We're going after the survey tenders that road authorities, land registries and water utilities put out, and for that we need a robotic total station: a tripod instrument that measures horizontal and vertical angles and distance, and follows a prism by itself so that one person can do the job. Plan on 3,000 a year. It's a premium instrument, but tenders get compared line by line, so spend money only where it shows in the readings or the service life. The buyers' own workshops will want to service it.

It has to work with what they own: 5/8-11 tripods, 7.2 V 5.2 Ah packs (38 x 70 x 40 mm, with a 3 mm key groove in one long side), and mounts with three 8 mm feet on a 62 mm circle and a 3 mm key pin. The tilting axis must sit 192.5 mm above the mount's seat, like their targets. Complete with mount and battery, keep it under 6.5 kg and inside a 240 x 200 x 400 mm case space. I want IP65, four hours on a pack, and -20 to 50 °C. Angles should be good to 5 seconds, and distance to a few millimetres on a prism a kilometre off. The telescope needs at least 25x, focus from 1.5 m, and must swing right through for two-face readings. It should turn half a circle in three seconds and chase a prism round and round without ever unwinding. People will push it round by hand, which mustn't hurt it, and it must stay put when the power goes. They also need to centre it over a ground mark in full sun, tripod anywhere from 0.8 to 1.8 m high, and level it on a head that's 5 degrees out.

We have the usual instrument shop: milling, turning, grinding, sheet work, assembly and optical benches. Our suppliers cover castings, forgings, extrusions, plastics, rubber, springs, coatings, circuit boards, optics and printed prototypes.

The designer's answer:

**1. What the readings demand**

- Five seconds is 0.024 mm at 1 m. Play, backlash or an off-centre encoder shows at once, so every joint between tripod and sight line is preloaded or clamped.
- Forces are small. I take a 10 N finger push on the top keys, 110 mm above the seat: 1.1 N m. A snatched lift by the handle at three times 5.7 kg is 168 N.
- Endless rotation rules out a cable loop with end stops.

**2. Fitting a swinging telescope into 192.5 mm**

Two uprights carry the telescope. A single arm would save width and metal, but it would hang the telescope from one side and put motor and encoder in one row there, off balance on the azimuth axis. With two uprights the motor goes right and the encoder left.

The objective's rim sweeps a radius of 74.3 mm. The floor plate lies 77.3 mm below the axis, which leaves 3 mm. That leaves 115 mm above the seat for base, bearings and a cable tunnel. The body is 62 wide in a 66 gap.

The yoke is one A380 die casting with 3 mm walls. Both trunnion seats are bored in one setting, since separate uprights would have to be aligned at assembly.

**3. Turning without gears, holding without power**

- A geared motor brings backlash and needs a clutch for the hand. A magnetic direct drive holds only while it draws current.
- A 60 mm ultrasonic ring motor turns each axis directly and holds by friction.

One 180 N wave spring loads two faces. The lining, at radius 27.5 and friction 0.2, holds 180 × 0.0275 × 0.2 = 1.0 N m. The PET clutch sheet, at radius 23, slips first, at 0.83 N m. If both faces do have equal friction, a forced axis slides on the clutch and spares the teeth.

| Axis | Needed to break away | Motor, rated |
|---|---|---|
| Azimuth | 0.33 N m | 0.5 N m |
| Elevation | 0.20 N m | 0.5 N m |

The azimuth figure includes 0.18 N m for the large lip seal: 278 mm × 0.05 N/mm × 0.3 × 0.044 m. These are estimates to be tested.

The motor's reaction goes through a tab pinched between a pin and a sprung ball. Clutch slip puts 0.83 / 0.0315 = 26 N there, against about 40 N of spring, so the tab stays free of play while the disc can float axially.

**4. Axes that don't wander**

Azimuth runs in a matched pair of 71804 P4 angular contact bearings, back to back, with load centres about 33 mm apart. A ground spacer sets the preload, estimated at 200 N. The finger push, 52 mm above the middle of the pair, puts 10 × (52 / 33 + 0.5) = 21 N on the upper bearing. The shaft is hollow C45, ground at the journals.

Elevation has one such bearing at each end, on hollow stainless trunnions. Shims centre the telescope and set the preload.

Each axis has a 66 mm glass encoder disc. Its spigot leaves 0.03 mm, and at a track radius of about 30 mm that alone could read 0.03 / 30 = 0.001 rad, or 206 seconds, wrong. Two opposite heads cancel it. Both discs sit on steel that grows nearly as glass does.

**5. Levelling and locking**

Each foot screw ends in a 6 mm ball in a vee of two pins, so the head has no play on its plate. Screws on a 59 mm radius stand 102 mm apart, so ±5 mm of travel gives at least 10 / 102, or 5.6°, in any direction. A slit brass nut, closed by a set screw, takes up thread play.

The lock draws the feet down through three 40 N wave washers. Tipping about the case's rim takes 120 × 0.045 = 5.4 N m, against 1.1 from the finger.

**6. Seeing the target, and the ground**

Objective and focusing lens combine to 256 mm. With an 8.5 mm ocular that is 30x. The focusing lens needs 8.2 mm of travel for 1.3 m and has 8.5. Two spring plungers press its cell to one side of the bore, so the sight line doesn't jump when focusing.

A mirror behind the objective puts the ranging and tracking beams on the sight line. The ranging laser is modulated at 75 MHz, where 1 mm is 0.18° of phase.

For the ground mark, a laser dot would wash out in sun. I use an optical plummet that looks down the hollow azimuth shaft. A slit holder ties its tube to the yoke, so a knock on the eyepiece stays out of the prism mount.

**7. Wires through two endless joints**

The battery, drive electronics and the powered half of both motors turn with the yoke. High-voltage motor leads therefore cross no slip ring. An eight-way pancake ring serves the base read heads and outside socket, and a twelve-way capsule feeds the telescope. Leads cross between uprights in the tunnel and run down the shaft past a flat on the prism mount.

**8. Keeping rain out**

Foam gaskets under screwed covers are squeezed by a third against hard stops, so screw torque doesn't set the squeeze. O-rings close most fixed round joints, the plummet's ring and both eyepieces; low-drag lips seal the two axes and the focus ring. The battery and USB sockets have separate doors, whose latches hold their foam squeezed by about a quarter.

**How the pieces are made**

- *Die-cast A380, machined and painted:* base plate, tribrach body, both cases, yoke, telescope body, eyepiece plate. At 3,000 a year tools make sense; the castings need draft, cored bosses and 0.5 mm of stock on main machined faces.
- *Turned:* axis parts, screws, nuts and lens mounts. The journals of the two axes are ground; sliding lens parts are brass.
- *Injection moulded:* PC-ABS covers, doors, knobs and panel; acetal latches, whose leaves flex; a PA6-GF30 handle. Outer walls are mostly near 2 mm, with rounded inside corners.
- *Compression moulded silicone:* key mat and trigger.
- *Laser cut:* lock, spring, floor and shield plates, and small brackets.
- *Die cut:* gaskets and clutch sheets.
- *From suppliers, to our drawings:* seven FR4 circuit boards, and the two link springs, coiled from music wire.
- *Bought:* motor kits, bearings, encoders, slip rings, optics, lasers, screen, battery, tilt sensor, seals and fasteners.

**Order of assembly and service**

1. Build the tribrach plate and screws. Stack each motor on its shaft and set its spring with the nut.
2. Fit sleeve, bearings, read heads and shaft to the upper case; then motor, slip ring and lower case.
3. Lock the base into the tribrach, and screw the yoke to the shaft. Fit the plummet's prism mount and then the floor plate while the gap is open.
4. Warm the telescope body to 100 °C and shrink it onto both tubes. Lower it into the gap and fit trunnions, shims and housings from outside.
5. Add elevation motor, encoder, boards and leads, then close the telescope's top.
6. Fit plummet, side covers, doors, panel and handle.

A workshop finds the boards behind the side covers, the bezel and the telescope's covers. Each motor comes out as one unit, its screws reached through access holes.

**Check against the brief**

- Case space: met, about 217 x 165 x 355 mm with the telescope level, dials and plummet eyepiece included, against 240 x 200 x 400.
- Mass: met, 5.7 kg of the 6.5 allowed.
- Tripod, mount, battery and axis height: sizes met, with a 5/8-11 thread, 8 mm feet on a 62 mm circle, a 38.8 x 70.8 mm well and 192.5 mm. The brief doesn't place the key pin, key groove or contacts, so these must be measured on the buyers' mounts and packs.
- Four hours: to be tested. A new pack should give 7.2 × 5.2 / 9 = 4.2 h, but the average draw of 9 W is an estimate; if it measures above 7.2 × 5.2 / 4 = 9.3 W, it must come down before release. Cold and age will use up that margin, so four hours at -20 °C or on a worn pack stays open: the boards must draw less, or the buyers must say whether a spare pack will do.
- Half turn in three seconds: 180 / 85 = 2.1 s plus about 0.3 s to speed up; to be tested.
- Endless turning, two faces: met. Leads cross both axes through slip rings, and the objective passes the floor plate by 3 mm.
- Following a prism: to be tested. Camera and tracking laser are in the model; the control software isn't.
- Holding without power: met by calculation, 0.83 N m against 0.08 from the telescope's unbalance.
- Hand forcing: not shown. The friction of both faces must be measured, and the clutch sheet made smaller if the lining slips first; clutch wear to be tested.
- 25x and 1.5 m: met, 30x and 1.3 m.
- Levelling 5°: met, 5.6° in the worst direction.
- Ground mark from 0.8 to 1.8 m: 2.3 mm of lens travel should cover 0.5 m to infinity; to be tested.
- 5 seconds, distance, temperature and IP65: to be tested.
- Service by the buyers: partly met. Boards and motors can be exchanged. The plummet's ring goes on after the left cover and must come off before it, and a bonded collar would hinder that. The collar that keeps the ring therefore screws onto the tube, with a 15 x 0.5 mm thread that clears the tube's 14 mm end, and has two holes for a pin spanner. Removable sealant fills the thread. Before release a prototype must show that the sealant keeps water out, and keeps the collar from turning with the ring. The reticle's screws stand in the collar's way, so the workshop takes them out and sets the plummet's reticle afresh each time. The bonded and shrunk-in optics go back to the factory, and the buyers must be asked whether they accept that.
- Price: not costed; suppliers must quote before release.

Weak spots I accept or leave open:

- The azimuth seal takes over a third of the motor's rated torque.
- At the panel screws only 0.4 mm of gasket is backed on the inner side, so those screws get thread sealant. This stays open until the IP65 test; if it leaks there, the bosses of both housing and bezel must be widened, and the key mat and key board cut back to clear them.
- The telescope's field is narrow: 4.5 / 256, or 1°.
- The telescope's reticle has no adjusting screws; its remaining error is stored as a constant.
- The base socket needs an angled plug, since the panel's back sweeps past less than 30 mm outside the case.
- There is one display, so reading it on the second face means walking round the instrument.

design.py (build123d, millimetres) builds the pieces and their assembly, and ends with product, the parts list, where each made piece names the folder of its shop programs. Its other words: bodies: what moves as one, the first standing still; joins: how the copies of a body hold; joints: a tree, each at 0 in the pose drawn; stops: copies that meet at the end of a range; loops: pins that close a linkage; couples: gears, screws, belts and cables; cables: drawn only; order: each copy with the way it comes from, and how far; show: about six seconds of the product at work; along: threaded on before the wire is fixed; limbs: a latch, tab or flap that bends as part of its piece; yearly: how many are made in a year; spec: the ratings, loads, sizes and flows of such a product; drives: what moves each axis; tools: tool points with their payload. Part 1 of 5:

FILE: design.py
"""Robotic total station: tribrach, fixed base, alidade and telescope, with two direct ultrasonic drives."""

import functools
import math
from typing import NamedTuple

from build123d import *


class Holes(NamedTuple):
    """Like holes: mouths, the way in, diameter, depth and kind (drilled, flat, reamed, tapped blind, threaded through, or a milled flute)."""
    mouths: list
    way: tuple
    d: float
    depth: float
    kind: str = "drilled"


class Thread(NamedTuple):
    """A thread about a piece's own z axis."""
    male: bool
    d: float
    pitch: float
    z0: float
    z1: float


def polar(radius, *angles):
    return [(radius * math.cos(math.radians(a)), radius * math.sin(math.radians(a))) for a in angles]


def corners(x, y, centre=(0, 0)):
    return [(centre[0] + i * x, centre[1] + j * y) for i, j in ((1, 1), (-1, 1), (-1, -1), (1, -1))]


def turn(places, angle):
    return [tuple(Vector(*p).rotate(Axis.Z, angle))[:2] for p in places]


def level(z, places, plane=Plane.XY):
    """Places on a plane, z above it, as points in space."""
    return [tuple(plane.from_local_coords((x, y, z))) for x, y in places]


def radial(radius, z, angle, d, depth, kind="drilled"):
    """A hole that runs in toward the z axis."""
    return Holes(level(z, polar(radius, angle)), (*polar(-1, angle)[0], 0), d, depth, kind)


def slope(angle):
    return math.tan(math.radians(angle))


def groove(land, root, z0, z1):
    """A groove in an outside diameter, as points of a turned section."""
    return [(land, z0), (root, z0), (root, z1), (land, z1)]


UP, DOWN, LEFT, RIGHT, FRONT, BACK = (0, 0, 1), (0, 0, -1), (-1, 0, 0), (1, 0, 0), (0, -1, 0), (0, 1, 0)
PITCH = {2: 0.4, 2.5: 0.45, 3: 0.5, 4: 0.7, 5: 0.8}
CLEAR = {2: 2.4, 2.5: 2.9, 3: 3.4, 4: 4.5, 5: 5.5}
WASHER_T = 0.5  # plain M3 and wave washers
PILOT = 1.8  # moulded hole for a 2.2 thread-forming screw
WALL = 2.2  # covers
GASKET, GASKET_T = 0.5, 0.75  # the gap that a joint's stops keep, and the closed-cell foam that is squeezed into it
BEARING_FIT = 0.005  # how tight or free a bearing's ring sits, on the radius
BEAD = 0.5  # how far a silicone key's rim is squeezed
LEAD_IN = 0.7  # on the mouth of a bore that a seal is pushed into
SHEET_DRAFT, CORE_DRAFT = 1, 2
WALL_FILLET, RIB_FILLET = 1, 0.6  # in a moulding's inside corners, and at the roots of its thin ribs
PIN_FLOAT = 0.3  # of two dowels, the second stands in a slot that reaches so far each way along their line

# Turned pieces are given by their section: (radius, z), and the size of a chamfer where there is one.

# ---- main heights
SEAT_Z = 44
AXIS_Z = SEAT_Z + 192.5
HEIGHT = 355

# ---- tribrach; its x axis points to the lock knob
TRIBRACH_TURN = -8
LEVEL_TRAVEL = 5
FOOT_ANGLES, BETWEEN_FEET = (60, 180, 300), (0, 120, 240)
FOOT_R = 59
FOOT_PLACES = polar(FOOT_R, *FOOT_ANGLES)
PLATE_H, PLATE_TIP, PLATE_TIP_HALF, PLATE_SIDE = 10.5, 68, 8, 43.5
PLATE_FLOOR, PLATE_RIM, PLATE_BOSS_D = 3.5, 4, 29
# At the full tilt of 6.5 degrees a foot screw leans 0.35 sideways at the spring plate, and slides 0.95 outward; its slot and its socket leave that room
SOCKET_D, SOCKET_Z, SOCKET_BOSS_D, FOOT_SLOT, FOOT_SLIDE = 14, 6.5, 24.4, 10, 0.8
# Each foot screw ends in a hardened ball that lies between two radial pins: three vees, which leave the head no play on its plate
FOOT_BALL_D, FOOT_BALL_Z, FOOT_SCREW_END, VEE_PIN_D, VEE_PIN_L = 6, 9, 8, 3, 6
VEE_HALF = (FOOT_BALL_D + VEE_PIN_D) / 2 * math.sin(math.radians(45))
VEE_Z = FOOT_BALL_Z - VEE_HALF
FOOT_BALL_HOLE = Holes([(0, 0, FOOT_SCREW_END)], UP, 25.4 * 15 / 64, FOOT_BALL_Z + FOOT_BALL_D / 2 - FOOT_SCREW_END, "flat")
SPRING_T, SPRING_LIFT = 0.8, 0.4  # each foot screw's collar lifts a tip of the spring plate: 14 N
CENTRE_THREAD = Thread(True, 22, 1, 2, 9.8)
DISC_Z, DISC_TOP, CENTRE_NUT_TOP = PLATE_H + SPRING_T, 14, 19.5
CENTRE_NUT_FLOOR = DISC_TOP + 1.5  # of the recess in its head; the metal below it joins the head to the shank
TRIPOD_THREAD = Thread(False, 15.875, 25.4 / 11, 1, CENTRE_NUT_FLOOR)  # 5/8-11 UNC, the tripod's clamp screw
CENTRE_DISC = [(11.1, DISC_Z, 0.3), (29, DISC_Z), (29, 12.6), (32.5, 12.6, 0.2), (32.5, DISC_TOP, 0.5), (11.1, DISC_TOP, 0.3)]
CENTRE_NUT = [(TRIPOD_THREAD.d / 2, 1, 0.6), (11, 1, 0.7), (11, 10.5), (10.2, 10.5), (10.2, DISC_TOP), (13.5, DISC_TOP, 0.3),
              (13.5, CENTRE_NUT_TOP, 0.5), (10, CENTRE_NUT_TOP, 0.4), (10, CENTRE_NUT_FLOOR), (TRIPOD_THREAD.d / 2, CENTRE_NUT_FLOOR)]
CAPSTAN_HOLES = [radial(13.5, 16.7, a, 2, 4.5) for a in range(45, 360, 90)]
KNOB_Z, KNOB_H, KNOB_D, KNOB_RIBS = 14, 11, 38, 36
FOOT_NUT_Z = 24.5
KNOB_FLOOR = FOOT_NUT_Z - LEVEL_TRAVEL
FOOT_SCREW_TOP = 46
FOOT_THREAD = Thread(True, 8, 0.75, KNOB_FLOOR + 1.5, FOOT_SCREW_TOP)
FOOT_SCREW = [(0, FOOT_SCREW_END), (6, FOOT_SCREW_END, 0.5), (6, PLATE_H + SPRING_LIFT, 0.3), (4.5, PLATE_H + SPRING_LIFT), (4.5, KNOB_FLOOR, 0.3), (3.4, KNOB_FLOOR),
              (3.4, FOOT_THREAD.z0), (4, FOOT_THREAD.z0), (4, FOOT_SCREW_TOP, 0.5), (0, FOOT_SCREW_TOP)]
FOOT_STOP_HOLE = Holes([(0, 0, FOOT_SCREW_TOP)], DOWN, 4, 7, "tapped")
BODY_Z, BODY_TOP, BODY_R = 35.5, 53, 51
LOBE_R, LOBE_HALF, LOBE_BORE = 69.5, 10, 14
FOOT_NUT_THREAD = Thread(False, FOOT_THREAD.d, FOOT_THREAD.pitch, FOOT_NUT_Z, FOOT_SCREW_TOP - LEVEL_TRAVEL)
FOOT_NUT = [(4, FOOT_NUT_Z), (8, FOOT_NUT_Z, 0.3), (8, BODY_Z), (6.98, BODY_Z), (6.98, 49, 0.5), (5, 49, 0.3), (5, FOOT_NUT_THREAD.z1), (4, FOOT_NUT_THREAD.z1)]
NUT_SLIT, NUT_SLIT_Z = 2, 30  # the nut is slit, and the set screw in its lobe's flank closes it on the thread
SEAT_R, SEAT_UNDER, SIGHT_HOLE = 46, 39.7, 24
PIN_PLACES = polar(31, *FOOT_ANGLES)  # the instrument's three feet
PIN_D = 8
KEY_PIN_AT, KEY_PIN_D, KEY_PIN_L, KEY_PIN_OUT = polar(35, 210), 3, 8, 3  # lets the instrument seat one way only
LOCK_Z, LOCK_THROW, LOCK_BOSS_D, LOCK_BOSS_IN, LOCK_BOSS_OUT = 37, 2.5, 16.5, 43.2, 53
LOCK_PLATE_Z, LOCK_PLATE_T, LOCK_PLATE_R, LOCK_COVER_T = 35, 4, 41, 1
LOCK_POSTS, LOCK_POST_D, LOCK_PIN_D, LOCK_PIN_IN = polar(27, *BETWEEN_FEET), 6, 4.5, 38.5
LOCK_COVER_Z = LOCK_Z - LOCK_PIN_D / 2  # open, the plate lies on the cover; shut, the feet's cones lift it against three wave washers
LOCK_GROOVE_R, LOCK_GROOVE_AT = 3.6, 48
LOCK_KNOB_AT = LOCK_BOSS_OUT + 0.3
LOCK_SEAL = (4.2, 50.3, 51.7)  # an O-ring's drag keeps the knob where it is set
LOCK_SHAFT = [(0, LOCK_PIN_IN), (4.97, LOCK_PIN_IN), *groove(4.97, LOCK_GROOVE_R, LOCK_GROOVE_AT - 1.4, LOCK_GROOVE_AT + 1.4), *groove(4.97, *LOCK_SEAL),
              (4.97, LOCK_KNOB_AT, 0.3), (3, LOCK_KNOB_AT), (3, 60, 0.5), (0, 60)]
# The safety screw runs in the shaft's groove; four turns further in, it enters this hole and bolts the lock shut
LOCK_BOLT_HOLE = radial(LOCK_GROOVE_R, LOCK_GROOVE_AT, 270, 2.6, 2.5, "flat")
BLANK_ANGLE = 240
LOBE_CORE = [(8.8, -48.8), (11.7, -57), (9.2, -65), (21.5, -62), (19, -53), (19.5, -45.4)]  # cores out the front lobe
LOBE_PINS = [p for a in FOOT_ANGLES for p in turn([(50, 6.8), (50, -6.8)], a) if p[1] > -44] + [(-9.6, -48.6)]  # core out the lobes' roots
VIAL_AT, VIAL_D, VIAL_BOSS_Z, VIAL_Z, VIAL_H = (0, -57), 15, 33, 39, 12.5
VIAL_SCREWS = polar(4.5, 90, 210, 330)
LOBE_BORES = Holes(level(BODY_Z, FOOT_PLACES), UP, LOBE_BORE, BODY_TOP - BODY_Z, "reamed")
PIN_HOLES = Holes(level(SEAT_Z, PIN_PLACES), DOWN, PIN_D + 0.1, SEAT_Z - SEAT_UNDER, "reamed")
LOCK_COVER_HOLES = Holes(level(LOCK_COVER_Z, LOCK_POSTS), UP, 2.5, 5.8, "tapped")
VIAL_HOLES = Holes(level(VIAL_BOSS_Z, [(VIAL_AT[0] + x, VIAL_AT[1] + y) for x, y in VIAL_SCREWS]), UP, CLEAR[2.5], VIAL_Z - VIAL_BOSS_Z)
SAFETY_SEAT = Holes([(LOCK_GROOVE_AT, 0, LOCK_Z - LOCK_BOSS_D / 2)], UP, 5, 0.4, "flute")
SAFETY_HOLE = Holes([(LOCK_GROOVE_AT, 0, LOCK_Z - LOCK_BOSS_D / 2 + SAFETY_SEAT.depth)], UP, 2.5, 4, "threaded")
LOCK_BORE = radial(LOCK_BOSS_OUT, LOCK_Z, 0, 10, 10.5, "reamed")
BLANK_HOLE = radial(LOCK_BOSS_OUT, LOCK_Z, BLANK_ANGLE, 10, 4.3)
NUT_SET_HOLES = [radial(LOBE_R, 41, a, 2.5, 4.5, "threaded") for a in FOOT_ANGLES]
NUT_CLOSE_HOLES = [Holes(level(39.5, turn([(FOOT_R, LOBE_HALF)], a)), (*polar(1, a - 90)[0], 0), 2.5, 4, "threaded") for a in FOOT_ANGLES]
KEY_PIN_CLEAR = Holes(level(SEAT_Z, KEY_PIN_AT), DOWN, KEY_PIN_D + 0.5, SEAT_Z - SEAT_UNDER)

# ---- ultrasonic motor, both axes; z runs from the output flange to the nut
MOTOR_D, RING_IN_D, TEETH, TOOTH_GAP, TOOTH_H = 60, 47, 72, 1, 1.7
FLANGE_T, STATOR_H, ROTOR_H, SHEET_T, PIEZO_T = 4.5, 6, 3, 0.5, 0.5
HUB_T, RING_BACK = 2.5, 1.5
FIXED_Z = FLANGE_T + STATOR_H + ROTOR_H + 2 * SHEET_T
FIXED_T, WAVE_H, MOTOR_NUT_H = 6.5, 3, 3.5
FIXED_END = FIXED_Z + FIXED_T
MOTOR_NUT_Z = FIXED_END + WAVE_H
MOTOR_BEARING = (15, 24, 5, 17.9)  # 6802: bore, outside, width, inner ring's outside
MOTOR_BORE, SHAFT_BORE, MOTOR_TAIL = 9, 12, 31
BOLT_R = 17
MOTOR_BOLTS, STATOR_BOLTS = polar(BOLT_R, 0, 120, 240), polar(BOLT_R, 60, 180, 300)
ACCESS_D = 5.2
MOTOR_THREAD = Thread(True, 14, 0.5, MOTOR_NUT_Z - 0.6, MOTOR_NUT_Z + MOTOR_NUT_H + 0.3)
MOTOR_SHAFT = [(MOTOR_BORE / 2, -2.5, 0.3), (5.98, -2.5, 0.3), (5.98, 0), (25, 0, 0.3), (25, FLANGE_T, 0.3),
               (7.49, FLANGE_T), (7.49, MOTOR_THREAD.z0 - 1.2, 0.2), (6.6, MOTOR_THREAD.z0 - 1.2), (6.6, MOTOR_THREAD.z0), (7, MOTOR_THREAD.z0), (7, MOTOR_THREAD.z1, 0.4),
               (6.02, MOTOR_THREAD.z1), (6.02, MOTOR_TAIL, 0.3), (MOTOR_BORE / 2, MOTOR_TAIL, 0.3)]
MOTOR_BOLT_SEAT = 1.8
MOTOR_SHAFT_HOLES = [Holes(level(FLANGE_T, MOTOR_BOLTS), DOWN, CLEAR[2.5], FLANGE_T), Holes(level(FLANGE_T, MOTOR_BOLTS), DOWN, 5, FLANGE_T - MOTOR_BOLT_SEAT, "flat"),
                     Holes(level(FLANGE_T, STATOR_BOLTS), DOWN, 2.5, FLANGE_T, "threaded")]
LEAD_GROOVE, LEAD_GROOVE_Z = 3, 2.2  # open, so that the motor's lead is laid in with its plug on
STATOR = [(7.55, 0, 0.3), (20.5, 0), (20.5, RING_BACK), (MOTOR_D / 2, RING_BACK), (MOTOR_D / 2, STATOR_H), (RING_IN_D / 2 + 1.5, STATOR_H),
          (RING_IN_D / 2, STATOR_H - TOOTH_H), (RING_IN_D / 2, HUB_T), (7.55, HUB_T, 0.3)]
STATOR_HOLES = [Holes(level(HUB_T, STATOR_BOLTS), DOWN, CLEAR[2.5], HUB_T), Holes(level(HUB_T, MOTOR_BOLTS), DOWN, ACCESS_D, HUB_T)]
LINING_IN_D, CLUTCH_D, CLUTCH_IN_D = 50, 50, 42
ROTOR = [(LINING_IN_D / 2, 0), (MOTOR_D / 2, 0, 0.2), (MOTOR_D / 2, ROTOR_H, 0.3), (7.55, ROTOR_H, 0.3), (7.55, ROTOR_H / 2, 0.3), (LINING_IN_D / 2, ROTOR_H / 2)]
ROTOR_HOLES = [Holes(level(ROTOR_H, MOTOR_BOLTS + STATOR_BOLTS), DOWN, ACCESS_D, ROTOR_H / 2)]
FIXED_DISC = [(10.5, 0, 0.3), (27, 0, 0.3), (27, FIXED_T, 0.3), (MOTOR_BEARING[1] / 2 - BEARING_FIT, FIXED_T, 0.3),
              (MOTOR_BEARING[1] / 2 - BEARING_FIT, FIXED_T - MOTOR_BEARING[2]), (10.5, FIXED_T - MOTOR_BEARING[2])]
TAB_BOLTS, TAB_T = [(23.3, 5), (23.3, -5)], 4
TAB_HOLES = Holes(level(FIXED_T, TAB_BOLTS), DOWN, 2, 4.7, "tapped")
FIXED_DISC_HOLES = [Holes(level(FIXED_T, MOTOR_BOLTS), DOWN, ACCESS_D, FIXED_T), Holes(level(FIXED_T, STATOR_BOLTS), DOWN, 2.5, FIXED_T, "threaded"), TAB_HOLES]
MOTOR_NUT_THREAD = Thread(False, MOTOR_THREAD.d, MOTOR_THREAD.pitch, 0, MOTOR_NUT_H)
MOTOR_NUT = [(7, 0), (12, 0, 0.3), (12, MOTOR_NUT_H, 0.3), (7, MOTOR_NUT_H)]
MOTOR_NUT_HOLES = [Holes(level(MOTOR_NUT_H, polar(9.7, 0, 180)), DOWN, 2, MOTOR_NUT_H)]
COUPLING_H, COUPLING_D = 6, 48
COUPLING_THREAD = Thread(False, 18, 1, -COUPLING_H, 0)
COUPLING_BACK = 0.8 - COUPLING_H  # only its hub bears, on an inner ring or the spacer
COUPLING = [(9, -COUPLING_H), (11.8, -COUPLING_H, 0.2), (11.8, COUPLING_BACK), (COUPLING_D / 2, COUPLING_BACK, 0.4), (COUPLING_D / 2, 0, 0.3), (9, 0)]
COUPLING_HOLES = Holes(level(0, MOTOR_BOLTS), DOWN, 2.5, COUPLING_H, "threaded")
COUPLING_SET_ANGLE, COUPLING_SET_Z = 180, -2.5
COUPLING_SET_HOLES = [radial(COUPLING_D / 2, COUPLING_SET_Z, COUPLING_SET_ANGLE, 3.2, 9),
                      radial(COUPLING_D / 2 - 9, COUPLING_SET_Z, COUPLING_SET_ANGLE, 3, 7, "threaded")]
# anti-rotation link: a sprung ball and a pin pinch the tab's nose
LINK_R, LINK_H, NOSE_HALF, BALL_D, LINK_PIN_L = 31.5, 8, 2, 4, 5
LINK_Z = FIXED_END + TAB_T / 2 - LINK_H / 2
LINK_BOLTS = [(36.5, 7), (36.5, -7)]
LINK_END, LINK_SPRING_D, LINK_WIRE, LINK_SPRING_L, LINK_SPRING_FREE = 12, 4, 0.8, 6.5, 7.75
TAB_OUTLINE = [(19.8, -8.8), (27, -8.8), (27, -NOSE_HALF), (33.5, -NOSE_HALF), (33.5, NOSE_HALF), (27, NOSE_HALF), (27, 8.8), (19.8, 8.8)]
HOLDER_OUTLINE = [(28, -14), (34.8, -14), (34.8, -10.5), (39.5, -10.5), (39.5, LINK_END), (28, LINK_END), (28, 2.6), (34.8, 2.6), (34.8, -2.6), (28, -2.6)]
HOLDER_BOLT_HOLES = Holes(level(LINK_H, LINK_BOLTS), DOWN, CLEAR[2.5], LINK_H)
HOLDER_BORES = [Holes([(LINK_R, LINK_END, LINK_H / 2)], FRONT, BALL_D + 0.2, LINK_END + NOSE_HALF + BALL_D + LINK_SPRING_L, "flat"),
                Holes([(LINK_R, LINK_END, LINK_H / 2)], FRONT, 5, 6.3, "tapped")]

# ---- encoders, both axes
CODE_DISC_D, CODE_DISC_IN, CODE_DISC_T = 66, 43, 1.5
DISC_SPIGOT_R, DISC_SPIGOT_H = CODE_DISC_IN / 2 - 0.03, 1.3  # centres each disc, which is bonded to steel that grows as the glass does
READER_BELOW, READER_H, READER_IN, READER_OUT, READER_EAR = 5.5, 11.3, 27, 41, 3
READER_BOLTS = [(37.5, 9), (37.5, -9)]

# ---- fixed base and azimuth axis
AZ_MOTOR_Z = 80.5
CASE_JOINT = AZ_MOTOR_Z - LINK_Z
CASE_R, CASE_LIP, CASE_FLOOR, CASE_STEP, CASE_ROOF, CASE_TOP = 47, 65, 47, 87, 88.5, 92
CASE_SPIGOT_R, CASE_NECK_R = 45.2, 43.3
CASE_BOLT_ANGLES = (30, 150, 270)
CASE_BOLTS, CASE_BOLT_SEAT = polar(40, *CASE_BOLT_ANGLES), 56
WINDOW_D, WINDOW_T = 10, 1.5
AZ_RING_D, AZ_RING_H, AZ_RING_EAR, AZ_RING_BOLTS = 50, 5.5, 1.5, polar(29.5, 90, 270)
LOWER_CASE_HOLES = [Holes(level(SEAT_Z, CASE_BOLTS), UP, CLEAR[3], CASE_JOINT - SEAT_Z), Holes(level(SEAT_Z, CASE_BOLTS), UP, 6, CASE_BOLT_SEAT - SEAT_Z, "flat"),
                    Holes(level(SEAT_Z, PIN_PLACES), UP, 5, 8.2, "tapped")]
AZ_RING_SEAT = SEAT_Z + 2
AZ_RING_HOLES = [Holes(level(SEAT_Z, AZ_RING_BOLTS), UP, CLEAR[2], CASE_FLOOR + AZ_RING_EAR - SEAT_Z), Holes(level(SEAT_Z, AZ_RING_BOLTS), UP, 4.5, AZ_RING_SEAT - SEAT_Z, "flat")]
KEY_PIN_HOLE = Holes(level(SEAT_Z, KEY_PIN_AT), UP, KEY_PIN_D, KEY_PIN_L - KEY_PIN_OUT, "reamed")
WINDOW_HOLES = [Holes([(0, 0, SEAT_Z)], UP, 7, CASE_FLOOR - SEAT_Z), Holes([(0, 0, SEAT_Z)], UP, WINDOW_D + 0.1, WINDOW_T + 0.2, "flat")]
PIN_THREAD = Thread(True, 5, PITCH[5], SEAT_Z + 1.5, SEAT_Z + 7)
INSTRUMENT_FOOT = [(0, 31.5), (PIN_D / 2, 31.5, 0.8), (PIN_D / 2, 33.9), (2.5, 35.4), (2.5, 39.3), (PIN_D / 2, 39.3), (PIN_D / 2, SEAT_Z, 0.2), (1.9, SEAT_Z),
                   (1.9, PIN_THREAD.z0), (2.5, PIN_THREAD.z0), (2.5, PIN_THREAD.z1, 0.5), (0, PIN_THREAD.z1)]
FOOT_TOMMY_HOLE = radial(PIN_D / 2, 41.7, 0, 2, PIN_D)
DECK_Z, SHAFT_FLANGE_Z = 122, 117
# This one is a matched pair of angular contact bearings, back to back. A spacer between the inner rings is ground
# to suit its sleeve's shoulders and the rings' tight fits, and the coupling ring clamps the stack solid: the pair has its own 200 N of preload, and neither unloads under 10 N m
AZ_BEARING = (20, 32, 7, 23.8)  # 71804
SHOULDER_Z, JOURNAL_R, AZ_SEAT_R = AZ_MOTOR_Z + COUPLING_H, AZ_BEARING[0] / 2 + BEARING_FIT, AZ_BEARING[1] / 2 - BEARING_FIT
AZ_BEARING_Z = (SHOULDER_Z, 108)
AZ_SPACER_OVER = 0.03  # the spacer is so much longer than the sleeve's shoulders are apart, which gives back the play that the fits take
AZ_OUTER_Z = (SHOULDER_Z, AZ_BEARING_Z[1] - AZ_SPACER_OVER)
JOURNAL_END, JOURNAL_TOP, SHAFT_SPIGOT_Z = SHOULDER_Z + 0.4, AZ_BEARING_Z[1] + AZ_BEARING[2], SHAFT_FLANGE_Z - DISC_SPIGOT_H
SLEEVE_BORE_R, AZ_SPACER_Z = 14.5, SHOULDER_Z + AZ_BEARING[2]
SLEEVE_PILOT_D, SLEEVE_SEAT_D, SLEEVE_FLANGE_TOP, SLEEVE_BOLTS = 40, 62, 96, polar(24, 45, 135, 225, 315)
SLEEVE = [(AZ_SEAT_R, SHOULDER_Z + 0.5, 0.3), (SLEEVE_PILOT_D / 2 - 0.02, SHOULDER_Z + 0.5, 0.5), (SLEEVE_PILOT_D / 2 - 0.02, CASE_TOP), (28, CASE_TOP, 0.3), (28, SLEEVE_FLANGE_TOP, 0.4),
          (20.5, SLEEVE_FLANGE_TOP), (20.5, JOURNAL_TOP - 0.5, 0.4), (AZ_SEAT_R, JOURNAL_TOP - 0.5, 0.3), (AZ_SEAT_R, AZ_OUTER_Z[1]), (SLEEVE_BORE_R, AZ_OUTER_Z[1]),
          (SLEEVE_BORE_R, AZ_SPACER_Z), (AZ_SEAT_R, AZ_SPACER_Z)]
# The spacer's collar keeps it in the middle of the sleeve until the shaft comes.
AZ_SPACER = [(10.05, AZ_SPACER_Z, 0.4), (11.8, AZ_SPACER_Z, 0.2), (11.8, 99.5), (SLEEVE_BORE_R - 0.3, 99.5, 0.3), (SLEEVE_BORE_R - 0.3, 102, 0.3), (11.8, 102),
             (11.8, AZ_BEARING_Z[1], 0.2), (10.05, AZ_BEARING_Z[1], 0.4)]
SLEEVE_HOLES = Holes(level(SLEEVE_FLANGE_TOP, SLEEVE_BOLTS), DOWN, CLEAR[3], SLEEVE_FLANGE_TOP - CASE_TOP)
AZ_THREAD = Thread(True, COUPLING_THREAD.d, COUPLING_THREAD.pitch, AZ_MOTOR_Z + 0.5, SHOULDER_Z - 1.5)
DECK_PILOT_D, DECK_BOLTS = 16, polar(17, 34, 154, 274)
AZIMUTH_SHAFT = [(SHAFT_BORE / 2, AZ_THREAD.z0, 0.3), (9, AZ_THREAD.z0, 0.6), (9, AZ_THREAD.z1), (8.25, AZ_THREAD.z1), (8.25, JOURNAL_END), (JOURNAL_R, JOURNAL_END, 0.3), (JOURNAL_R, JOURNAL_TOP),
                 (11.8, JOURNAL_TOP), (11.8, SHAFT_SPIGOT_Z), (DISC_SPIGOT_R, SHAFT_SPIGOT_Z, 0.3), (DISC_SPIGOT_R, SHAFT_FLANGE_Z),
                 (24, SHAFT_FLANGE_Z, 0.3), (24, DECK_Z, 0.4), (DECK_PILOT_D / 2 - 0.02, DECK_Z), (DECK_PILOT_D / 2 - 0.02, DECK_Z + 2.5, 0.4), (SHAFT_BORE / 2, DECK_Z + 2.5, 0.4)]
SHAFT_FLANGE_HOLES = Holes(level(DECK_Z, DECK_BOLTS), DOWN, 4, DECK_Z - SHAFT_SPIGOT_Z, "threaded")
AZ_DISC_Z = SHAFT_FLANGE_Z - CODE_DISC_T
AZ_READER_Z, AZ_READER_ANGLES = AZ_DISC_Z - READER_BELOW, (90, 270)
AZ_READER_BOLTS = [p for a in AZ_READER_ANGLES for p in turn(READER_BOLTS, a)]
ROOF_LEADS = polar(36, 120, 240)
UPPER_CASE_TOP_HOLES = [Holes(level(CASE_TOP, SLEEVE_BOLTS), DOWN, 3, CASE_TOP - CASE_ROOF + 1, "threaded"), Holes(level(AZ_READER_Z, AZ_READER_BOLTS), DOWN, 2, 4, "tapped"),
                        Holes(level(CASE_TOP, ROOF_LEADS), DOWN, 4, CASE_TOP - CASE_ROOF)]
UPPER_CASE_JOINT_HOLES = [Holes(level(CASE_JOINT, CASE_BOLTS), UP, 3, 6, "tapped"), Holes(level(CASE_JOINT, LINK_BOLTS), UP, 2.5, 5, "tapped")]
NECK_SEAL, DRUM_BORE_R, DRUM_BORE_H = (42.2, 89, 91.2), 44.2, 5  # a lip seal on the case's neck runs in the yoke's drum
COUPLING_ACCESS = radial(CASE_R, AZ_MOTOR_Z - COUPLING_SET_Z, COUPLING_SET_ANGLE, 4, 6.5, "threaded")  # the way to the coupling's set screw, plugged afterwards
BASE_SOCKET_ANGLE, BASE_SOCKET_Z = 105, 75
BASE_SOCKET_SEAT = radial(CASE_R, BASE_SOCKET_Z, BASE_SOCKET_ANGLE, 12, 0.5, "flute")
BASE_SOCKET_HOLE = radial(CASE_R - BASE_SOCKET_SEAT.depth, BASE_SOCKET_Z, BASE_SOCKET_ANGLE, 8, 5.5, "threaded")

# ---- yoke
YOKE_Z, YOKE_TOP, HALF_DEPTH, TOP_HALF_DEPTH, BEND_Z, CORNER_R = 88, 279, 47, 39.5, 185, 6
GAP_HALF, FLOOR_Z, EDGE_CHAMFER, GAP_DRAFT = 33, 158, 4, 1.2
SEAM_TOP, SEAM_LEAN = 63.2, 1.8
SEAM_FOOT = SEAM_TOP + YOKE_TOP * slope(SEAM_LEAN)
RIGHT_SEAM = Plane((SEAM_FOOT, 0, 0), x_dir=BACK, z_dir=(1, 0, slope(SEAM_LEAN)))
LEFT_SEAM = Plane((-SEAM_FOOT, 0, 0), x_dir=FRONT, z_dir=(-1, 0, slope(SEAM_LEAN)))
RIGHT_AXIS, LEFT_AXIS = Plane((0, 0, AXIS_Z), x_dir=BACK, z_dir=RIGHT), Plane((0, 0, AXIS_Z), x_dir=FRONT, z_dir=LEFT)
YOKE_WALL, POCKET_X, DRUM_R, DRUM_IN_R = 3, 36.3, 46.7, 44
TUNNEL_Z, TUNNEL_TOP, DECK_TOP = 125, 153.6, 125.3
STOCK = 0.5  # left on die-cast faces that are machined
FLOOR_SEAT, FLOOR_WINDOW, FLOOR_PLATE, FLOOR_BOLTS = 157.2, (23, 22), (26.5, 33, 2), corners(20, 28)
FLOOR_SINK, FLOOR_STOP_D = 4.6, 5
FLOOR_RECESS = (-FLOOR_PLATE[0] - 0.3, FLOOR_PLATE[0] + 0.3, -FLOOR_PLATE[1] - 0.3, FLOOR_PLATE[1] + 0.3)
FACE_WINDOW = (-20, 20, 129, 143)  # cable way to the panel
FACE_BOLTS = corners(40.5, 12.5, (0, 125.5))
SERIAL_SEAT = (-62, -42, 166, 174)  # a shallow seat for the serial plate
PLUG_PLACES = [(43.7, AXIS_Z + 21.5), (43.7, AXIS_Z - 21.5)]
THUMB_X = 55.5
THUMB_PLACES = [(THUMB_X, 0), (-THUMB_X, 0)]
TOP_BOLTS = [(s * (TOP_HALF_DEPTH - 5), YOKE_TOP - CORNER_R) for s in (1, -1)]
MID_BOLTS = [(35, 197), (-35, 197)]
LOW_BOLTS = [(s * (HALF_DEPTH - CORNER_R), YOKE_Z + CORNER_R) for s in (1, -1)]
COVER_BOLTS = TOP_BOLTS + MID_BOLTS + LOW_BOLTS
# Each side gasket lies in a milled rebate, behind a low rim, and is squeezed 0.5. Under each of the cover's stops an O-ring seals the screw
SEAM_RIM, SEAM_FLOOR, SEAM_GASKET_T, SEAM_BOSS = 0.7, -1, 1.5, 3.3
COVER_SEAL_D, COVER_SEAL_Z = 4.8, SEAM_FLOOR - 0.8

# ---- elevation axis; z is the distance from the middle
TELESCOPE_HALF, HOUSING_X, EL_MOTOR_X = 31, 41, 58
EL_BEARING, EL_BEARING_X = AZ_BEARING, 39
EL_BORE, HOUSING_BOLTS, TRUNNION_BOLTS = 46, polar(27.5, 45, 135, 225, 315), corners(10.5, 10.5)
TRUNNION_PILOT_D, TRUNNION_FACE = 16, 36.5
EL_JOURNAL_R, EL_PILOT_R, EL_SEAT_R = EL_BEARING[0] / 2 + BEARING_FIT, EL_BEARING[0] / 2 - 0.01, EL_BEARING[1] / 2 - BEARING_FIT
# The two angular contact bearings stand back to back. Each inner ring is pressed on its ground journal and clamped against a shim: on the right by the coupling ring
# through a spacer, on the left by the encoder hub. The shims centre the telescope, and draw the uprights 0.08 together: 130 N of preload, against 46 N across from link and weight.
EL_SPACER_X, EL_SPACER_END, EL_SHIM = EL_BEARING_X + EL_BEARING[2], EL_MOTOR_X - COUPLING_H, 0.4
EL_SHOULDER_X, EL_JOURNAL_END = EL_BEARING_X - EL_SHIM, EL_SPACER_X - 0.4
BEARING_SPACER = [(10.05, 0, 0.2), (11.8, 0, 0.2), (11.8, EL_SPACER_END - EL_SPACER_X, 0.2), (10.05, EL_SPACER_END - EL_SPACER_X, 0.2)]
TRUNNION_THREAD = Thread(True, COUPLING_THREAD.d, COUPLING_THREAD.pitch, EL_SPACER_END + 1.5, EL_MOTOR_X - 0.5)
TRUNNION_SEAL, HOUSING_BORE_R, HOUSING_SEAL = (18.6, 33.8, 35.8), 20.1, (22.2, 38.3, 39.7)
TRUNNION = [(SHAFT_BORE / 2, 28, 0.5), (7.98, 28, 0.4), (7.98, TELESCOPE_HALF), (20, TELESCOPE_HALF, 0.3), *groove(20, *TRUNNION_SEAL), (20, TRUNNION_FACE, 0.3),
            (11.5, TRUNNION_FACE), (11.5, EL_SHOULDER_X), (EL_JOURNAL_R, EL_SHOULDER_X), (EL_JOURNAL_R, EL_JOURNAL_END), (EL_PILOT_R, EL_JOURNAL_END), (EL_PILOT_R, EL_SPACER_END, 0.4),
            (8.25, EL_SPACER_END), (8.25, TRUNNION_THREAD.z0), (9, TRUNNION_THREAD.z0), (9, TRUNNION_THREAD.z1, 0.6), (SHAFT_BORE / 2, TRUNNION_THREAD.z1, 0.3)]
TRUNNION_SEAT = TRUNNION_FACE - 3
TRUNNION_HOLES = [Holes(level(TRUNNION_FACE, TRUNNION_BOLTS), DOWN, CLEAR[3], TRUNNION_FACE - TELESCOPE_HALF), Holes(level(TRUNNION_FACE, TRUNNION_BOLTS), DOWN, 6, 3, "flat")]
HOUSING = [(HOUSING_BORE_R, 32.5, 0.5), (EL_BORE / 2 - 0.02, 32.5, 0.5), *groove(EL_BORE / 2 - 0.02, *HOUSING_SEAL), (EL_BORE / 2 - 0.02, HOUSING_X), (31, HOUSING_X, 0.3), (31, HOUSING_X + 3, 0.3),
           (19, HOUSING_X + 3), (19, EL_SPACER_X + 0.5, 0.4), (EL_SEAT_R, EL_SPACER_X + 0.5, 0.4), (EL_SEAT_R, EL_BEARING_X), (14.5, EL_BEARING_X), (14.5, 37.5, 0.3), (HOUSING_BORE_R, 37.5)]
HOUSING_HOLES = Holes(level(HOUSING_X + 3, HOUSING_BOLTS), DOWN, CLEAR[3], 3)
HUB_PILOT = EL_SPACER_END - EL_SPACER_X  # the encoder hub is centred by the trunnion's ground pilot, not by its thread
HUB_THREAD = Thread(False, COUPLING_THREAD.d, COUPLING_THREAD.pitch, -COUPLING_H, DISC_SPIGOT_H)
ENCODER_HUB = [(9, -COUPLING_H), (EL_PILOT_R + 0.015, -COUPLING_H), (EL_PILOT_R + 0.015, -COUPLING_H - HUB_PILOT, 0.3), (11.8, -COUPLING_H - HUB_PILOT, 0.2), (11.8, COUPLING_BACK),
               (COUPLING_D / 2, COUPLING_BACK, 0.4), (COUPLING_D / 2, 0, 0.2), (DISC_SPIGOT_R, 0), (DISC_SPIGOT_R, DISC_SPIGOT_H, 0.3), (9, DISC_SPIGOT_H)]
HUB_SPANNER_HOLES = Holes(level(DISC_SPIGOT_H, polar(BOLT_R, 90, 270)), DOWN, 3, DISC_SPIGOT_H - COUPLING_BACK)
EL_LINK_TURN, EL_LINK_X = -90, EL_MOTOR_X + LINK_Z
EL_READER_X, EL_READER_ANGLES = EL_MOTOR_X - READER_BELOW, (45, 225)
EL_READER_BOLTS = [p for a in EL_READER_ANGLES for p in turn(READER_BOLTS, a)]
BOARD_T = 1.6
PORT_X, PORT_BOARD, PORT_BOLTS = 66.5, (-30, 30, -49, 32), [(26, -29), (-26, 28), (8, -45)]
CAPSULE_D, CAPSULE_BOLTS = 12.4, polar(11, 0, 180)
DRIVE_X, DRIVE_Z = 56, 144 - AXIS_Z
DRIVE_BOARD, DRIVE_BOLTS = (-33, 33, DRIVE_Z - 48, DRIVE_Z + 48), corners(29, 37.5, (0, DRIVE_Z))
TILT_Z, TILT_SIZE = 168 - AXIS_Z, (26, 20, 12)
TILT_BOLTS = [(17, TILT_Z), (-17, TILT_Z)]
TILT_PINS = [(22, TILT_Z), (-22, TILT_Z)]  # reamed with the trunnion bore: they level the sensor to 2 minutes, and the rest is stored as its zero
TILT_PADS = Holes(level(HOUSING_X + STOCK, TILT_BOLTS + TILT_PINS, RIGHT_AXIS), LEFT, 10, STOCK, "flute")
TILT_PIN_HOLES = Holes(level(HOUSING_X, TILT_PINS, RIGHT_AXIS), LEFT, 2, 4, "reamed")
DECK_SEAT_D, DECK_TOP_D, HOUSING_SEAT_D = 54, 42, 63
YOKE_RIGHT_HOLES = [Holes(level(x, places, RIGHT_AXIS), LEFT, d, depth, "tapped") for x, places, d, depth in (
    (HOUSING_X, HOUSING_BOLTS, 3, 5.6), (HOUSING_X, TILT_BOLTS, 2.5, 4.8), (DRIVE_X, DRIVE_BOLTS, 2.5, 5.2), (EL_LINK_X, turn(LINK_BOLTS, EL_LINK_TURN), 2.5, 5))]
YOKE_LEFT_HOLES = [Holes(level(x, places, LEFT_AXIS), RIGHT, d, depth, "tapped") for x, places, d, depth in (
    (HOUSING_X, HOUSING_BOLTS, 3, 5.6), (EL_READER_X, EL_READER_BOLTS, 2, 4), (PORT_X, PORT_BOLTS, 2.5, 5.2))]
YOKE_COVER_SEATS = [Holes(level(SEAM_FLOOR, COVER_BOLTS, seam), tuple(-seam.z_dir), COVER_SEAL_D, SEAM_FLOOR - COVER_SEAL_Z, "flat") for seam in (RIGHT_SEAM, LEFT_SEAM)]
YOKE_COVER_HOLES = [Holes(level(COVER_SEAL_Z, COVER_BOLTS, seam), tuple(-seam.z_dir), 2.5, 5.7, "tapped") for seam in (RIGHT_SEAM, LEFT_SEAM)]
DRUM_BORE = Holes([(0, 0, YOKE_Z)], UP, 2 * DRUM_BORE_R, DRUM_BORE_H)
EL_BORES = [Holes(level(HOUSING_X, [(0, 0)], axis), tuple(-axis.z_dir), EL_BORE, HOUSING_X) for axis in (RIGHT_AXIS, LEFT_AXIS)]
YOKE_FACE_HOLES = [Holes([(x, s * HALF_DEPTH, z) for x, z in FACE_BOLTS], (0, -s, 0), 3, 6, "tapped") for s in (-1, 1)]
PLUG_SEATS = [-HALF_DEPTH + (HALF_DEPTH - TOP_HALF_DEPTH) * ((z - BEND_Z) / (YOKE_TOP - BEND_Z)) ** 2 + 1.6 for x, z in PLUG_PLACES]
YOKE_PLUG_HOLES = [hole for (x, z), y in zip(PLUG_PLACES, PLUG_SEATS) for hole in (Holes([(x, y - 2.2, z)], BACK, 6, 2.2, "flat"), Holes([(x, y, z)], BACK, 3, 4.8, "tapped"))]
THUMB_HOLES = Holes(level(YOKE_TOP, THUMB_PLACES), DOWN, 5, 11, "threaded")
FLOOR_HOLES = Holes(level(FLOOR_SEAT, FLOOR_BOLTS), DOWN, 2, 5, "threaded")
DECK_HOLES = Holes(level(DECK_Z, DECK_BOLTS), UP, CLEAR[4], DECK_TOP - DECK_Z)

# ---- optical plummet; z runs outward from the azimuth axis
PLUMMET_Z, PLUMMET_ANGLE, PLUMMET_STEP = 131.5, 214, 65
PLUMMET_D, HOSE_D, HOSE_END, HOSE_SEAT_D = 12.5, 16.4, 98.7, 15.6  # a silicone sleeve on the tube seals it between yoke and cover
PLUMMET = Plane((0, 0, PLUMMET_Z), x_dir=UP, z_dir=(*polar(1, PLUMMET_ANGLE)[0], 0))
# The turret's port looks along its -x; its other side is milled flat, so that the leads go down the shaft before it is set in
TURRET_TURN, TURRET_BOLTS, TURRET_TOP, TURRET_FLAT, TURRET_SEAT = PLUMMET_ANGLE - 180, [(0, -12), (0, 12)], 138, 3.5, 8
TURRET_FLANGE, TURRET_FOOT = DECK_TOP + 2.3, DECK_TOP - 0.7
TURRET = [(2.25, TURRET_FOOT), (DECK_PILOT_D / 2 - 0.02, TURRET_FOOT, 0.2), (DECK_PILOT_D / 2 - 0.02, DECK_TOP), (14.5, DECK_TOP, 0.3), (14.5, TURRET_FLANGE, 0.3), (9, TURRET_FLANGE),
          (9, TURRET_TOP, 0.5), (3.05, TURRET_TOP, 0.2), (3.05, 128.5), (2.25, 128.5)]
TURRET_HOLES = [Holes(level(TURRET_FLANGE, TURRET_BOLTS), DOWN, CLEAR[2], TURRET_FLANGE - DECK_TOP), Holes(level(TURRET_FLANGE, turn(DECK_BOLTS[1:], -TURRET_TURN)), DOWN, 8, 2.5, "flute")]
TURRET_SPOT = radial(9, PLUMMET_Z + 0.2, 180, 8, 9 - TURRET_SEAT, "flute")
TURRET_PORT = radial(TURRET_SEAT, PLUMMET_Z, 180, 6, TURRET_SEAT - 0.2, "threaded")
DECK_TURRET_HOLES = Holes(level(DECK_TOP, turn(TURRET_BOLTS, TURRET_TURN)), DOWN, 2, DECK_TOP - DECK_Z, "threaded")
# Behind the yoke's wall a slit holder grips the tube. It finds its own place on two posts and is screwed fast there, so that a knock on the eyepiece goes into the yoke
PLUMMET_HOLDER_T, PLUMMET_HOLDER_BORE, PLUMMET_HOLDER_SLIT, PLUMMET_CLAMP_X, PLUMMET_JAW_X = 6, 11, 2, -8.3, -11.5
PLUMMET_HOLDER_AT, PLUMMET_HOLDER_BOLTS = PLUMMET_STEP - PLUMMET_HOLDER_T, [(-15, 8), (26.5, 8)]
PLUMMET_HOLDER_OUTLINE = [(30, 4.5), (30, 11.5), (-18.5, 11.5), (-18.5, 4.5), (PLUMMET_JAW_X, 4.5), (PLUMMET_JAW_X, -8), (8, -8), (8, 4.5)]
PLUMMET_HOLDER_HOLES = [Holes([(0, 0, PLUMMET_HOLDER_T)], DOWN, PLUMMET_HOLDER_BORE, PLUMMET_HOLDER_T, "reamed"), Holes(level(PLUMMET_HOLDER_T, PLUMMET_HOLDER_BOLTS), DOWN, CLEAR[3], PLUMMET_HOLDER_T)]

PLUMMET_CLAMP_HOLES = [Holes([(PLUMMET_CLAMP_X, 11.5, PLUMMET_HOLDER_T / 2)], FRONT, CLEAR[2.5], 11.5), Holes([(PLUMMET_CLAMP_X, -8, PLUMMET_HOLDER_T / 2)], BACK, 2.5, 8, "threaded")]
PLUMMET_POST = (-29.7, -20, 56)  # its two flanks and its tip, in the yoke
PLUMMET_PADS = Holes(level(PLUMMET_HOLDER_AT + STOCK, PLUMMET_HOLDER_BOLTS, PLUMMET), tuple(-PLUMMET.z_dir), 10, STOCK, "flute")
PLUMMET_PAD_HOLES = Holes(level(PLUMMET_HOLDER_AT, PLUMMET_HOLDER_BOLTS, PLUMMET), tuple(-PLUMMET.z_dir), 3, 6.8, "tapped")
# The roof prism, which leaves the ground the right way round, is turned onto a collimator's mark and bonded; the reticle's screws take up the last 8 mrad
# An objective of 42 and a focusing lens of 25, which the ring slides, put the ground from 0.5 m to infinity on the reticle's inner face
# That face lies in the ocular's front focus: 7.4 of air before it, or 5.6 of air and 2.8 of glass. The three screws stand in the open neck, and are set while one looks through.
PLUMMET_RING_AT, PLUMMET_RING_END, PLUMMET_EYE_AT, PLUMMET_TUBE_END, PLUMMET_END = HOSE_END, 108.8, 112.3, 119.4, 121.5
PLUMMET_BORE_R, PLUMMET_LENS_AT, PLUMMET_FLANGE_END, PLUMMET_PIN_AT, PLUMMET_TRAVEL, PLUMMET_SLIDER_HALF = 4, 70, 100.9, 102.7, 2.3, 1.7
PLUMMET_BORE_END, PLUMMET_SEAT_R, OCULAR_SEAT_R, PLUMMET_OCULAR_AT = 94, 3.8, 4.05, 118.2
PLUMMET_RING_SEALS, DIOPTRE_SEAL = [(9.25, 99.1, 100.5), (9.25, 107.1, 108.5)], (6.25, 112.9, 114.3)  # one at each end of the ring
RETICLE_D, RETICLE_AT, RETICLE_T, DIOPTRE_TRAVEL = 8.7, 109.8, 2.8, 0.4
PLUMMET_STOP_AT, DOG_D = 115.6, 1  # the dog point of a set screw runs in a groove and keeps the eyepiece captive
PLUMMET_STOP_GROOVE = (6.4, PLUMMET_STOP_AT - DOG_D / 2 - DIOPTRE_TRAVEL, PLUMMET_STOP_AT + DOG_D / 2 + DIOPTRE_TRAVEL)
# The collar's thread is wider than the tube's outer end, over which it comes; the slider runs on the same diameter
PLUMMET_COLLAR_THREAD = Thread(False, 15, 0.5, PLUMMET_PIN_AT + PLUMMET_SLIDER_HALF + PLUMMET_TRAVEL + 0.05, 109.7)
PLUMMET_GUIDE_R = PLUMMET_COLLAR_THREAD.d / 2
PLUMMET_THREADS = [Thread(True, 6, 0.5, 3.6, 7), Thread(True, 14, 0.5, PLUMMET_STOP_GROOVE[2], 118.4), PLUMMET_COLLAR_THREAD._replace(male=True)]
PLUMMET_SHANK_R, PLUMMET_LAND_R = 5.3, PLUMMET_HOLDER_BORE / 2 - 0.015
PLUMMET_TUBE = [(1.75, 3.6), (3, 3.6, 0.4), *groove(3, 2.6, PLUMMET_THREADS[0].z1, TURRET_SEAT)[:3], (3.8, TURRET_SEAT, 0.2), (3.8, 15), (PLUMMET_SHANK_R, 17), (PLUMMET_SHANK_R, PLUMMET_HOLDER_AT - 5),
                (PLUMMET_LAND_R, PLUMMET_HOLDER_AT - 4), (PLUMMET_LAND_R, PLUMMET_STEP + 0.5), (PLUMMET_D / 2, PLUMMET_STEP + 2), (PLUMMET_D / 2, HOSE_END), (10, HOSE_END),
                *groove(10, *PLUMMET_RING_SEALS[0]), (10, PLUMMET_FLANGE_END, 0.2), (PLUMMET_GUIDE_R, PLUMMET_FLANGE_END),
                *groove(PLUMMET_GUIDE_R, PLUMMET_GUIDE_R - 0.4, PLUMMET_COLLAR_THREAD.z0 - 0.5, PLUMMET_COLLAR_THREAD.z0), (PLUMMET_GUIDE_R, PLUMMET_COLLAR_THREAD.z1, 0.3), (7, PLUMMET_COLLAR_THREAD.z1), *groove(7, *DIOPTRE_SEAL), *groove(7, *PLUMMET_STOP_GROOVE),
                (7, PLUMMET_THREADS[1].z1 - 0.3), (6.6, PLUMMET_THREADS[1].z1 + 0.1), (6.6, PLUMMET_TUBE_END), (4.75, PLUMMET_TUBE_END, 0.3), (4.75, RETICLE_AT), (PLUMMET_BORE_R, RETICLE_AT, 0.2),
                (PLUMMET_BORE_R, PLUMMET_BORE_END), (PLUMMET_SEAT_R, PLUMMET_BORE_END), (PLUMMET_SEAT_R, PLUMMET_LENS_AT), (3, PLUMMET_LENS_AT), (3, 40), (1.75, 40)]
RETICLE_HOLES = [radial(7, RETICLE_AT + 1, a, 2, 3, "threaded") for a in (60, 180, 300)]
PLUMMET_CELL = [(2.6, 95.8), (PLUMMET_BORE_R - 0.015, 95.8, 0.3), (PLUMMET_BORE_R - 0.015, PLUMMET_PIN_AT + 2, 0.3), (3.05, PLUMMET_PIN_AT + 2), (3.05, 96.4), (2.6, 96.4)]
PLUMMET_CELL_HOLE = radial(PLUMMET_BORE_R, PLUMMET_PIN_AT, 0, 2, 2, "reamed")
PLUMMET_SLIDER_THREAD = Thread(True, 19, 1, PLUMMET_PIN_AT - PLUMMET_SLIDER_HALF, PLUMMET_PIN_AT + PLUMMET_SLIDER_HALF)
PLUMMET_SLIDER = [(PLUMMET_GUIDE_R + 0.03, PLUMMET_SLIDER_THREAD.z0, 0.2), (9.5, PLUMMET_SLIDER_THREAD.z0, 0.4), (9.5, PLUMMET_SLIDER_THREAD.z1, 0.4), (PLUMMET_GUIDE_R + 0.03, PLUMMET_SLIDER_THREAD.z1, 0.2)]
PLUMMET_SLIDER_HOLE = radial(9.5, PLUMMET_PIN_AT, 0, 2, 3.5, "reamed")
PLUMMET_RING_THREAD = Thread(False, PLUMMET_SLIDER_THREAD.d, PLUMMET_SLIDER_THREAD.pitch, PLUMMET_FLANGE_END + 0.05, PLUMMET_SLIDER_THREAD.z1 + PLUMMET_TRAVEL)
PLUMMET_RING_D, PLUMMET_RING_BORE_R, PLUMMET_DOME_AT, PLUMMET_DOME_R = 30, 10.05, 105, 8
PLUMMET_RING = [(PLUMMET_RING_BORE_R, PLUMMET_RING_AT, 0.3), (PLUMMET_RING_D / 2, PLUMMET_RING_AT, 1.5), (PLUMMET_RING_D / 2, PLUMMET_DOME_AT), (11.6, PLUMMET_RING_END), (PLUMMET_RING_BORE_R, PLUMMET_RING_END, 0.3),
                (PLUMMET_RING_BORE_R, PLUMMET_RING_THREAD.z1), (9.5, PLUMMET_RING_THREAD.z1), (9.5, PLUMMET_RING_THREAD.z0), (PLUMMET_RING_BORE_R, PLUMMET_RING_THREAD.z0)]
# The collar, screwed onto the tube with removable sealant in its thread, keeps the ring captive and carries its outer O-ring.
PLUMMET_COLLAR = [(PLUMMET_GUIDE_R, PLUMMET_COLLAR_THREAD.z0, 0.3), (10, PLUMMET_COLLAR_THREAD.z0, 0.15), *groove(10, *PLUMMET_RING_SEALS[1]), (10, PLUMMET_RING_END + 0.05), (11, PLUMMET_RING_END + 0.05),
                  (11, 109.3), (9.5, PLUMMET_COLLAR_THREAD.z1), (PLUMMET_GUIDE_R, PLUMMET_COLLAR_THREAD.z1)]
PLUMMET_COLLAR_HOLES = Holes(level(PLUMMET_COLLAR_THREAD.z1, polar(8.7, 0, 180)), DOWN, 1.2, 0.9, "flat")  # for a pin spanner
PLUMMET_EYE_FLOOR = PLUMMET_TUBE_END + DIOPTRE_TRAVEL
PLUMMET_EYE_THREAD = Thread(False, 14, 0.5, PLUMMET_THREADS[1].z0 - DIOPTRE_TRAVEL, PLUMMET_THREADS[1].z1 + DIOPTRE_TRAVEL)
PLUMMET_EYE = [(7.05, PLUMMET_EYE_AT, 0.3), (10.3, PLUMMET_EYE_AT, 0.5), (9.8, PLUMMET_END, 1), (7, PLUMMET_END), (OCULAR_SEAT_R, 120.5), (OCULAR_SEAT_R, PLUMMET_EYE_FLOOR), (6.75, PLUMMET_EYE_FLOOR),
               (6.75, PLUMMET_EYE_THREAD.z1), (7, PLUMMET_EYE_THREAD.z1), (7, PLUMMET_EYE_THREAD.z0), (7.05, PLUMMET_EYE_THREAD.z0)]
PLUMMET_STOP_HOLE = radial(10.2, PLUMMET_STOP_AT, 165, 2, 4, "threaded")

# ---- side covers and doors: x across, y up, z out from the seam
SHOULDER, SHOULDER_IN, CROWN, CROWN_AT, CROWN_R = 17, 3, 30.3, 165, 1400
COVER_SEAT = 3.5  # under the screw heads
CORNER_NOTCH, CORNER_NOTCH_Z, CORNER_NOTCH_TURN = 4.4, 12.5, 20  # each corner screw's recess is opened outward where the leaning wall would run out to nothing
DIAL_PLACES, DIAL_D, DIAL_FACE, DIAL_Z, DIAL_H, DIAL_RIBS = [(0, 172.5), (0, 116.5)], 37, 33, 33.5, 8.8, 30
TRIGGER_AT, TRIGGER_SIZE, TRIGGER_SEAT, TRIGGER_TOP = (-23, 144.5), (9, 19), 27.4, 34
JOG_Z, JOG_BOARD, JOG_BOLT = 21.2, (-30, 12, 106, 183), (-9, 144.5)
DOOR_Z, DOOR_SPLIT, DOOR_GAP, DOOR_SWING = SHOULDER + 0.3, 192, 0.2, {"battery door": 90, "port door": 94}
GATE_ROOM = (4, 4, 0.6)  # a hollow in the cover under both doors' gates: half its sides, and its depth
DOOR_NOTCH = (28.3, 266)  # the cover rises in both upper corners, round its screws
HINGE_X, HINGE_Z, HINGE_R, KNUCKLE_HALF, HINGE_PIN_L, HINGE_PLAY = -46.5, 19.5, 2.2, 15, 40, 0.25
BATTERY_HINGE, PORT_HINGE = 140, 216
LATCH_PLACES, LATCH_HALF, LATCH_BOLTS, LATCH_FOOT = [(0, 156), (-1.3, 225)], 9, [(28, 5), (28, -5)], 21.6
LATCH_OUTLINE = [(25, LATCH_FOOT - 1.8), (34, LATCH_FOOT - 1.8), (34, 26), (35.6, 24.6), (35.6, 14.7), (34.9, 14.7), (34.9, 14.4), (36.2, 12), (37.2, 12), (37.2, 22.6), (41, 19.4), (45.6, 19.4),
                 (45.6, 21), (42.2, 21), (34.4, 27.5), (33, 27.5), (33, LATCH_FOOT), (25, LATCH_FOOT)]  # the tab stands 1.6 beyond the cover's edge, for a fingertip
LATCH_ROOT, LATCH_NOTCH, LATCH_SLOT = (33.5, 24), 32.2, (35.5, 39.2)  # the middle of the leaf; the barb catches 0.6 behind the slot's edge
LATCH_LEAD_IN = 1.7  # on both ends of the hook
CATCH_AT, CATCH_ROOM, CATCH_WALL = 36.7, (2.7, LATCH_HALF + 0.7, 3.5), 1.2  # the cap that shuts a slot from behind
BATTERY_AT, BATTERY_SIZE, BATTERY_Z = (-3, 137), (38, 70, 40), -14.5
BATTERY_KEY = (BATTERY_AT[0] + BATTERY_SIZE[0] / 2, BATTERY_AT[1] + 20)  # a rib in the well and a groove in the pack: reversed, it stands 27 proud
CONTACT_AT, CONTACT_SIZE = (-3, 158), (18, 8)
PORT_AT, PORT_WINDOW = (0, 211), (17, 7)
DOOR_SEALS = {"battery": (BATTERY_AT, (24, 40)), "port": (PORT_AT, (20.5, 10.5))}  # middle line of each door's gasket
DOOR_SEAL_T, DOOR_SEAL_SHUT = 2, 1.45  # foam, free and under the door's rib

# ---- handle; z = 0 on the yoke's top
HANDLE_H, GRIP_UNDER, GRIP_HALF, FOOT_H = HEIGHT - YOKE_TOP, 61, 13, 18.3
LEG_IN, LEG_OUT, LEG_SHOULDER, HANDLE_WALL = 61.5, 84.5, 75.5, 4.3
FOOT_FACET = [(GRIP_HALF - 2, LEG_IN, FOOT_H + 1), (37, 69, 8.5)]  # how far out, and where its inner edge lies there
THUMB_SEAT = FOOT_H + 0.4
POST_D, POST_H = 9, 12  # the handle sits over two steel posts
POST_THREAD = Thread(True, 5, PITCH[5], -8, -1.3)
HANDLE_POST = [(0, POST_THREAD.z0), (2.5, POST_THREAD.z0, 0.5), (2.5, POST_THREAD.z1), (1.9, POST_THREAD.z1), (1.9, 0), (POST_D / 2, 0, 0.2), (POST_D / 2, POST_H, 0.8), (0, POST_H)]
POST_HOLE = Holes([(0, 0, POST_H)], DOWN, 5, 8.3, "tapped")
POST_TOMMY_HOLE = radial(POST_D / 2, 2, 0, 2, POST_D)
THUMB_THREAD = Thread(True, 5, PITCH[5], POST_H - THUMB_SEAT - 6.8, POST_H - THUMB_SEAT + 2)
THUMB_SCREW = [(0, THUMB_THREAD.z0), (2.5, THUMB_THREAD.z0, 0.5), (2.5, 0), (4.2, 0), (4.2, 3.8), (7, 3.8, 0.5), (7, 11.3, 0.6), (0, 11.3)]
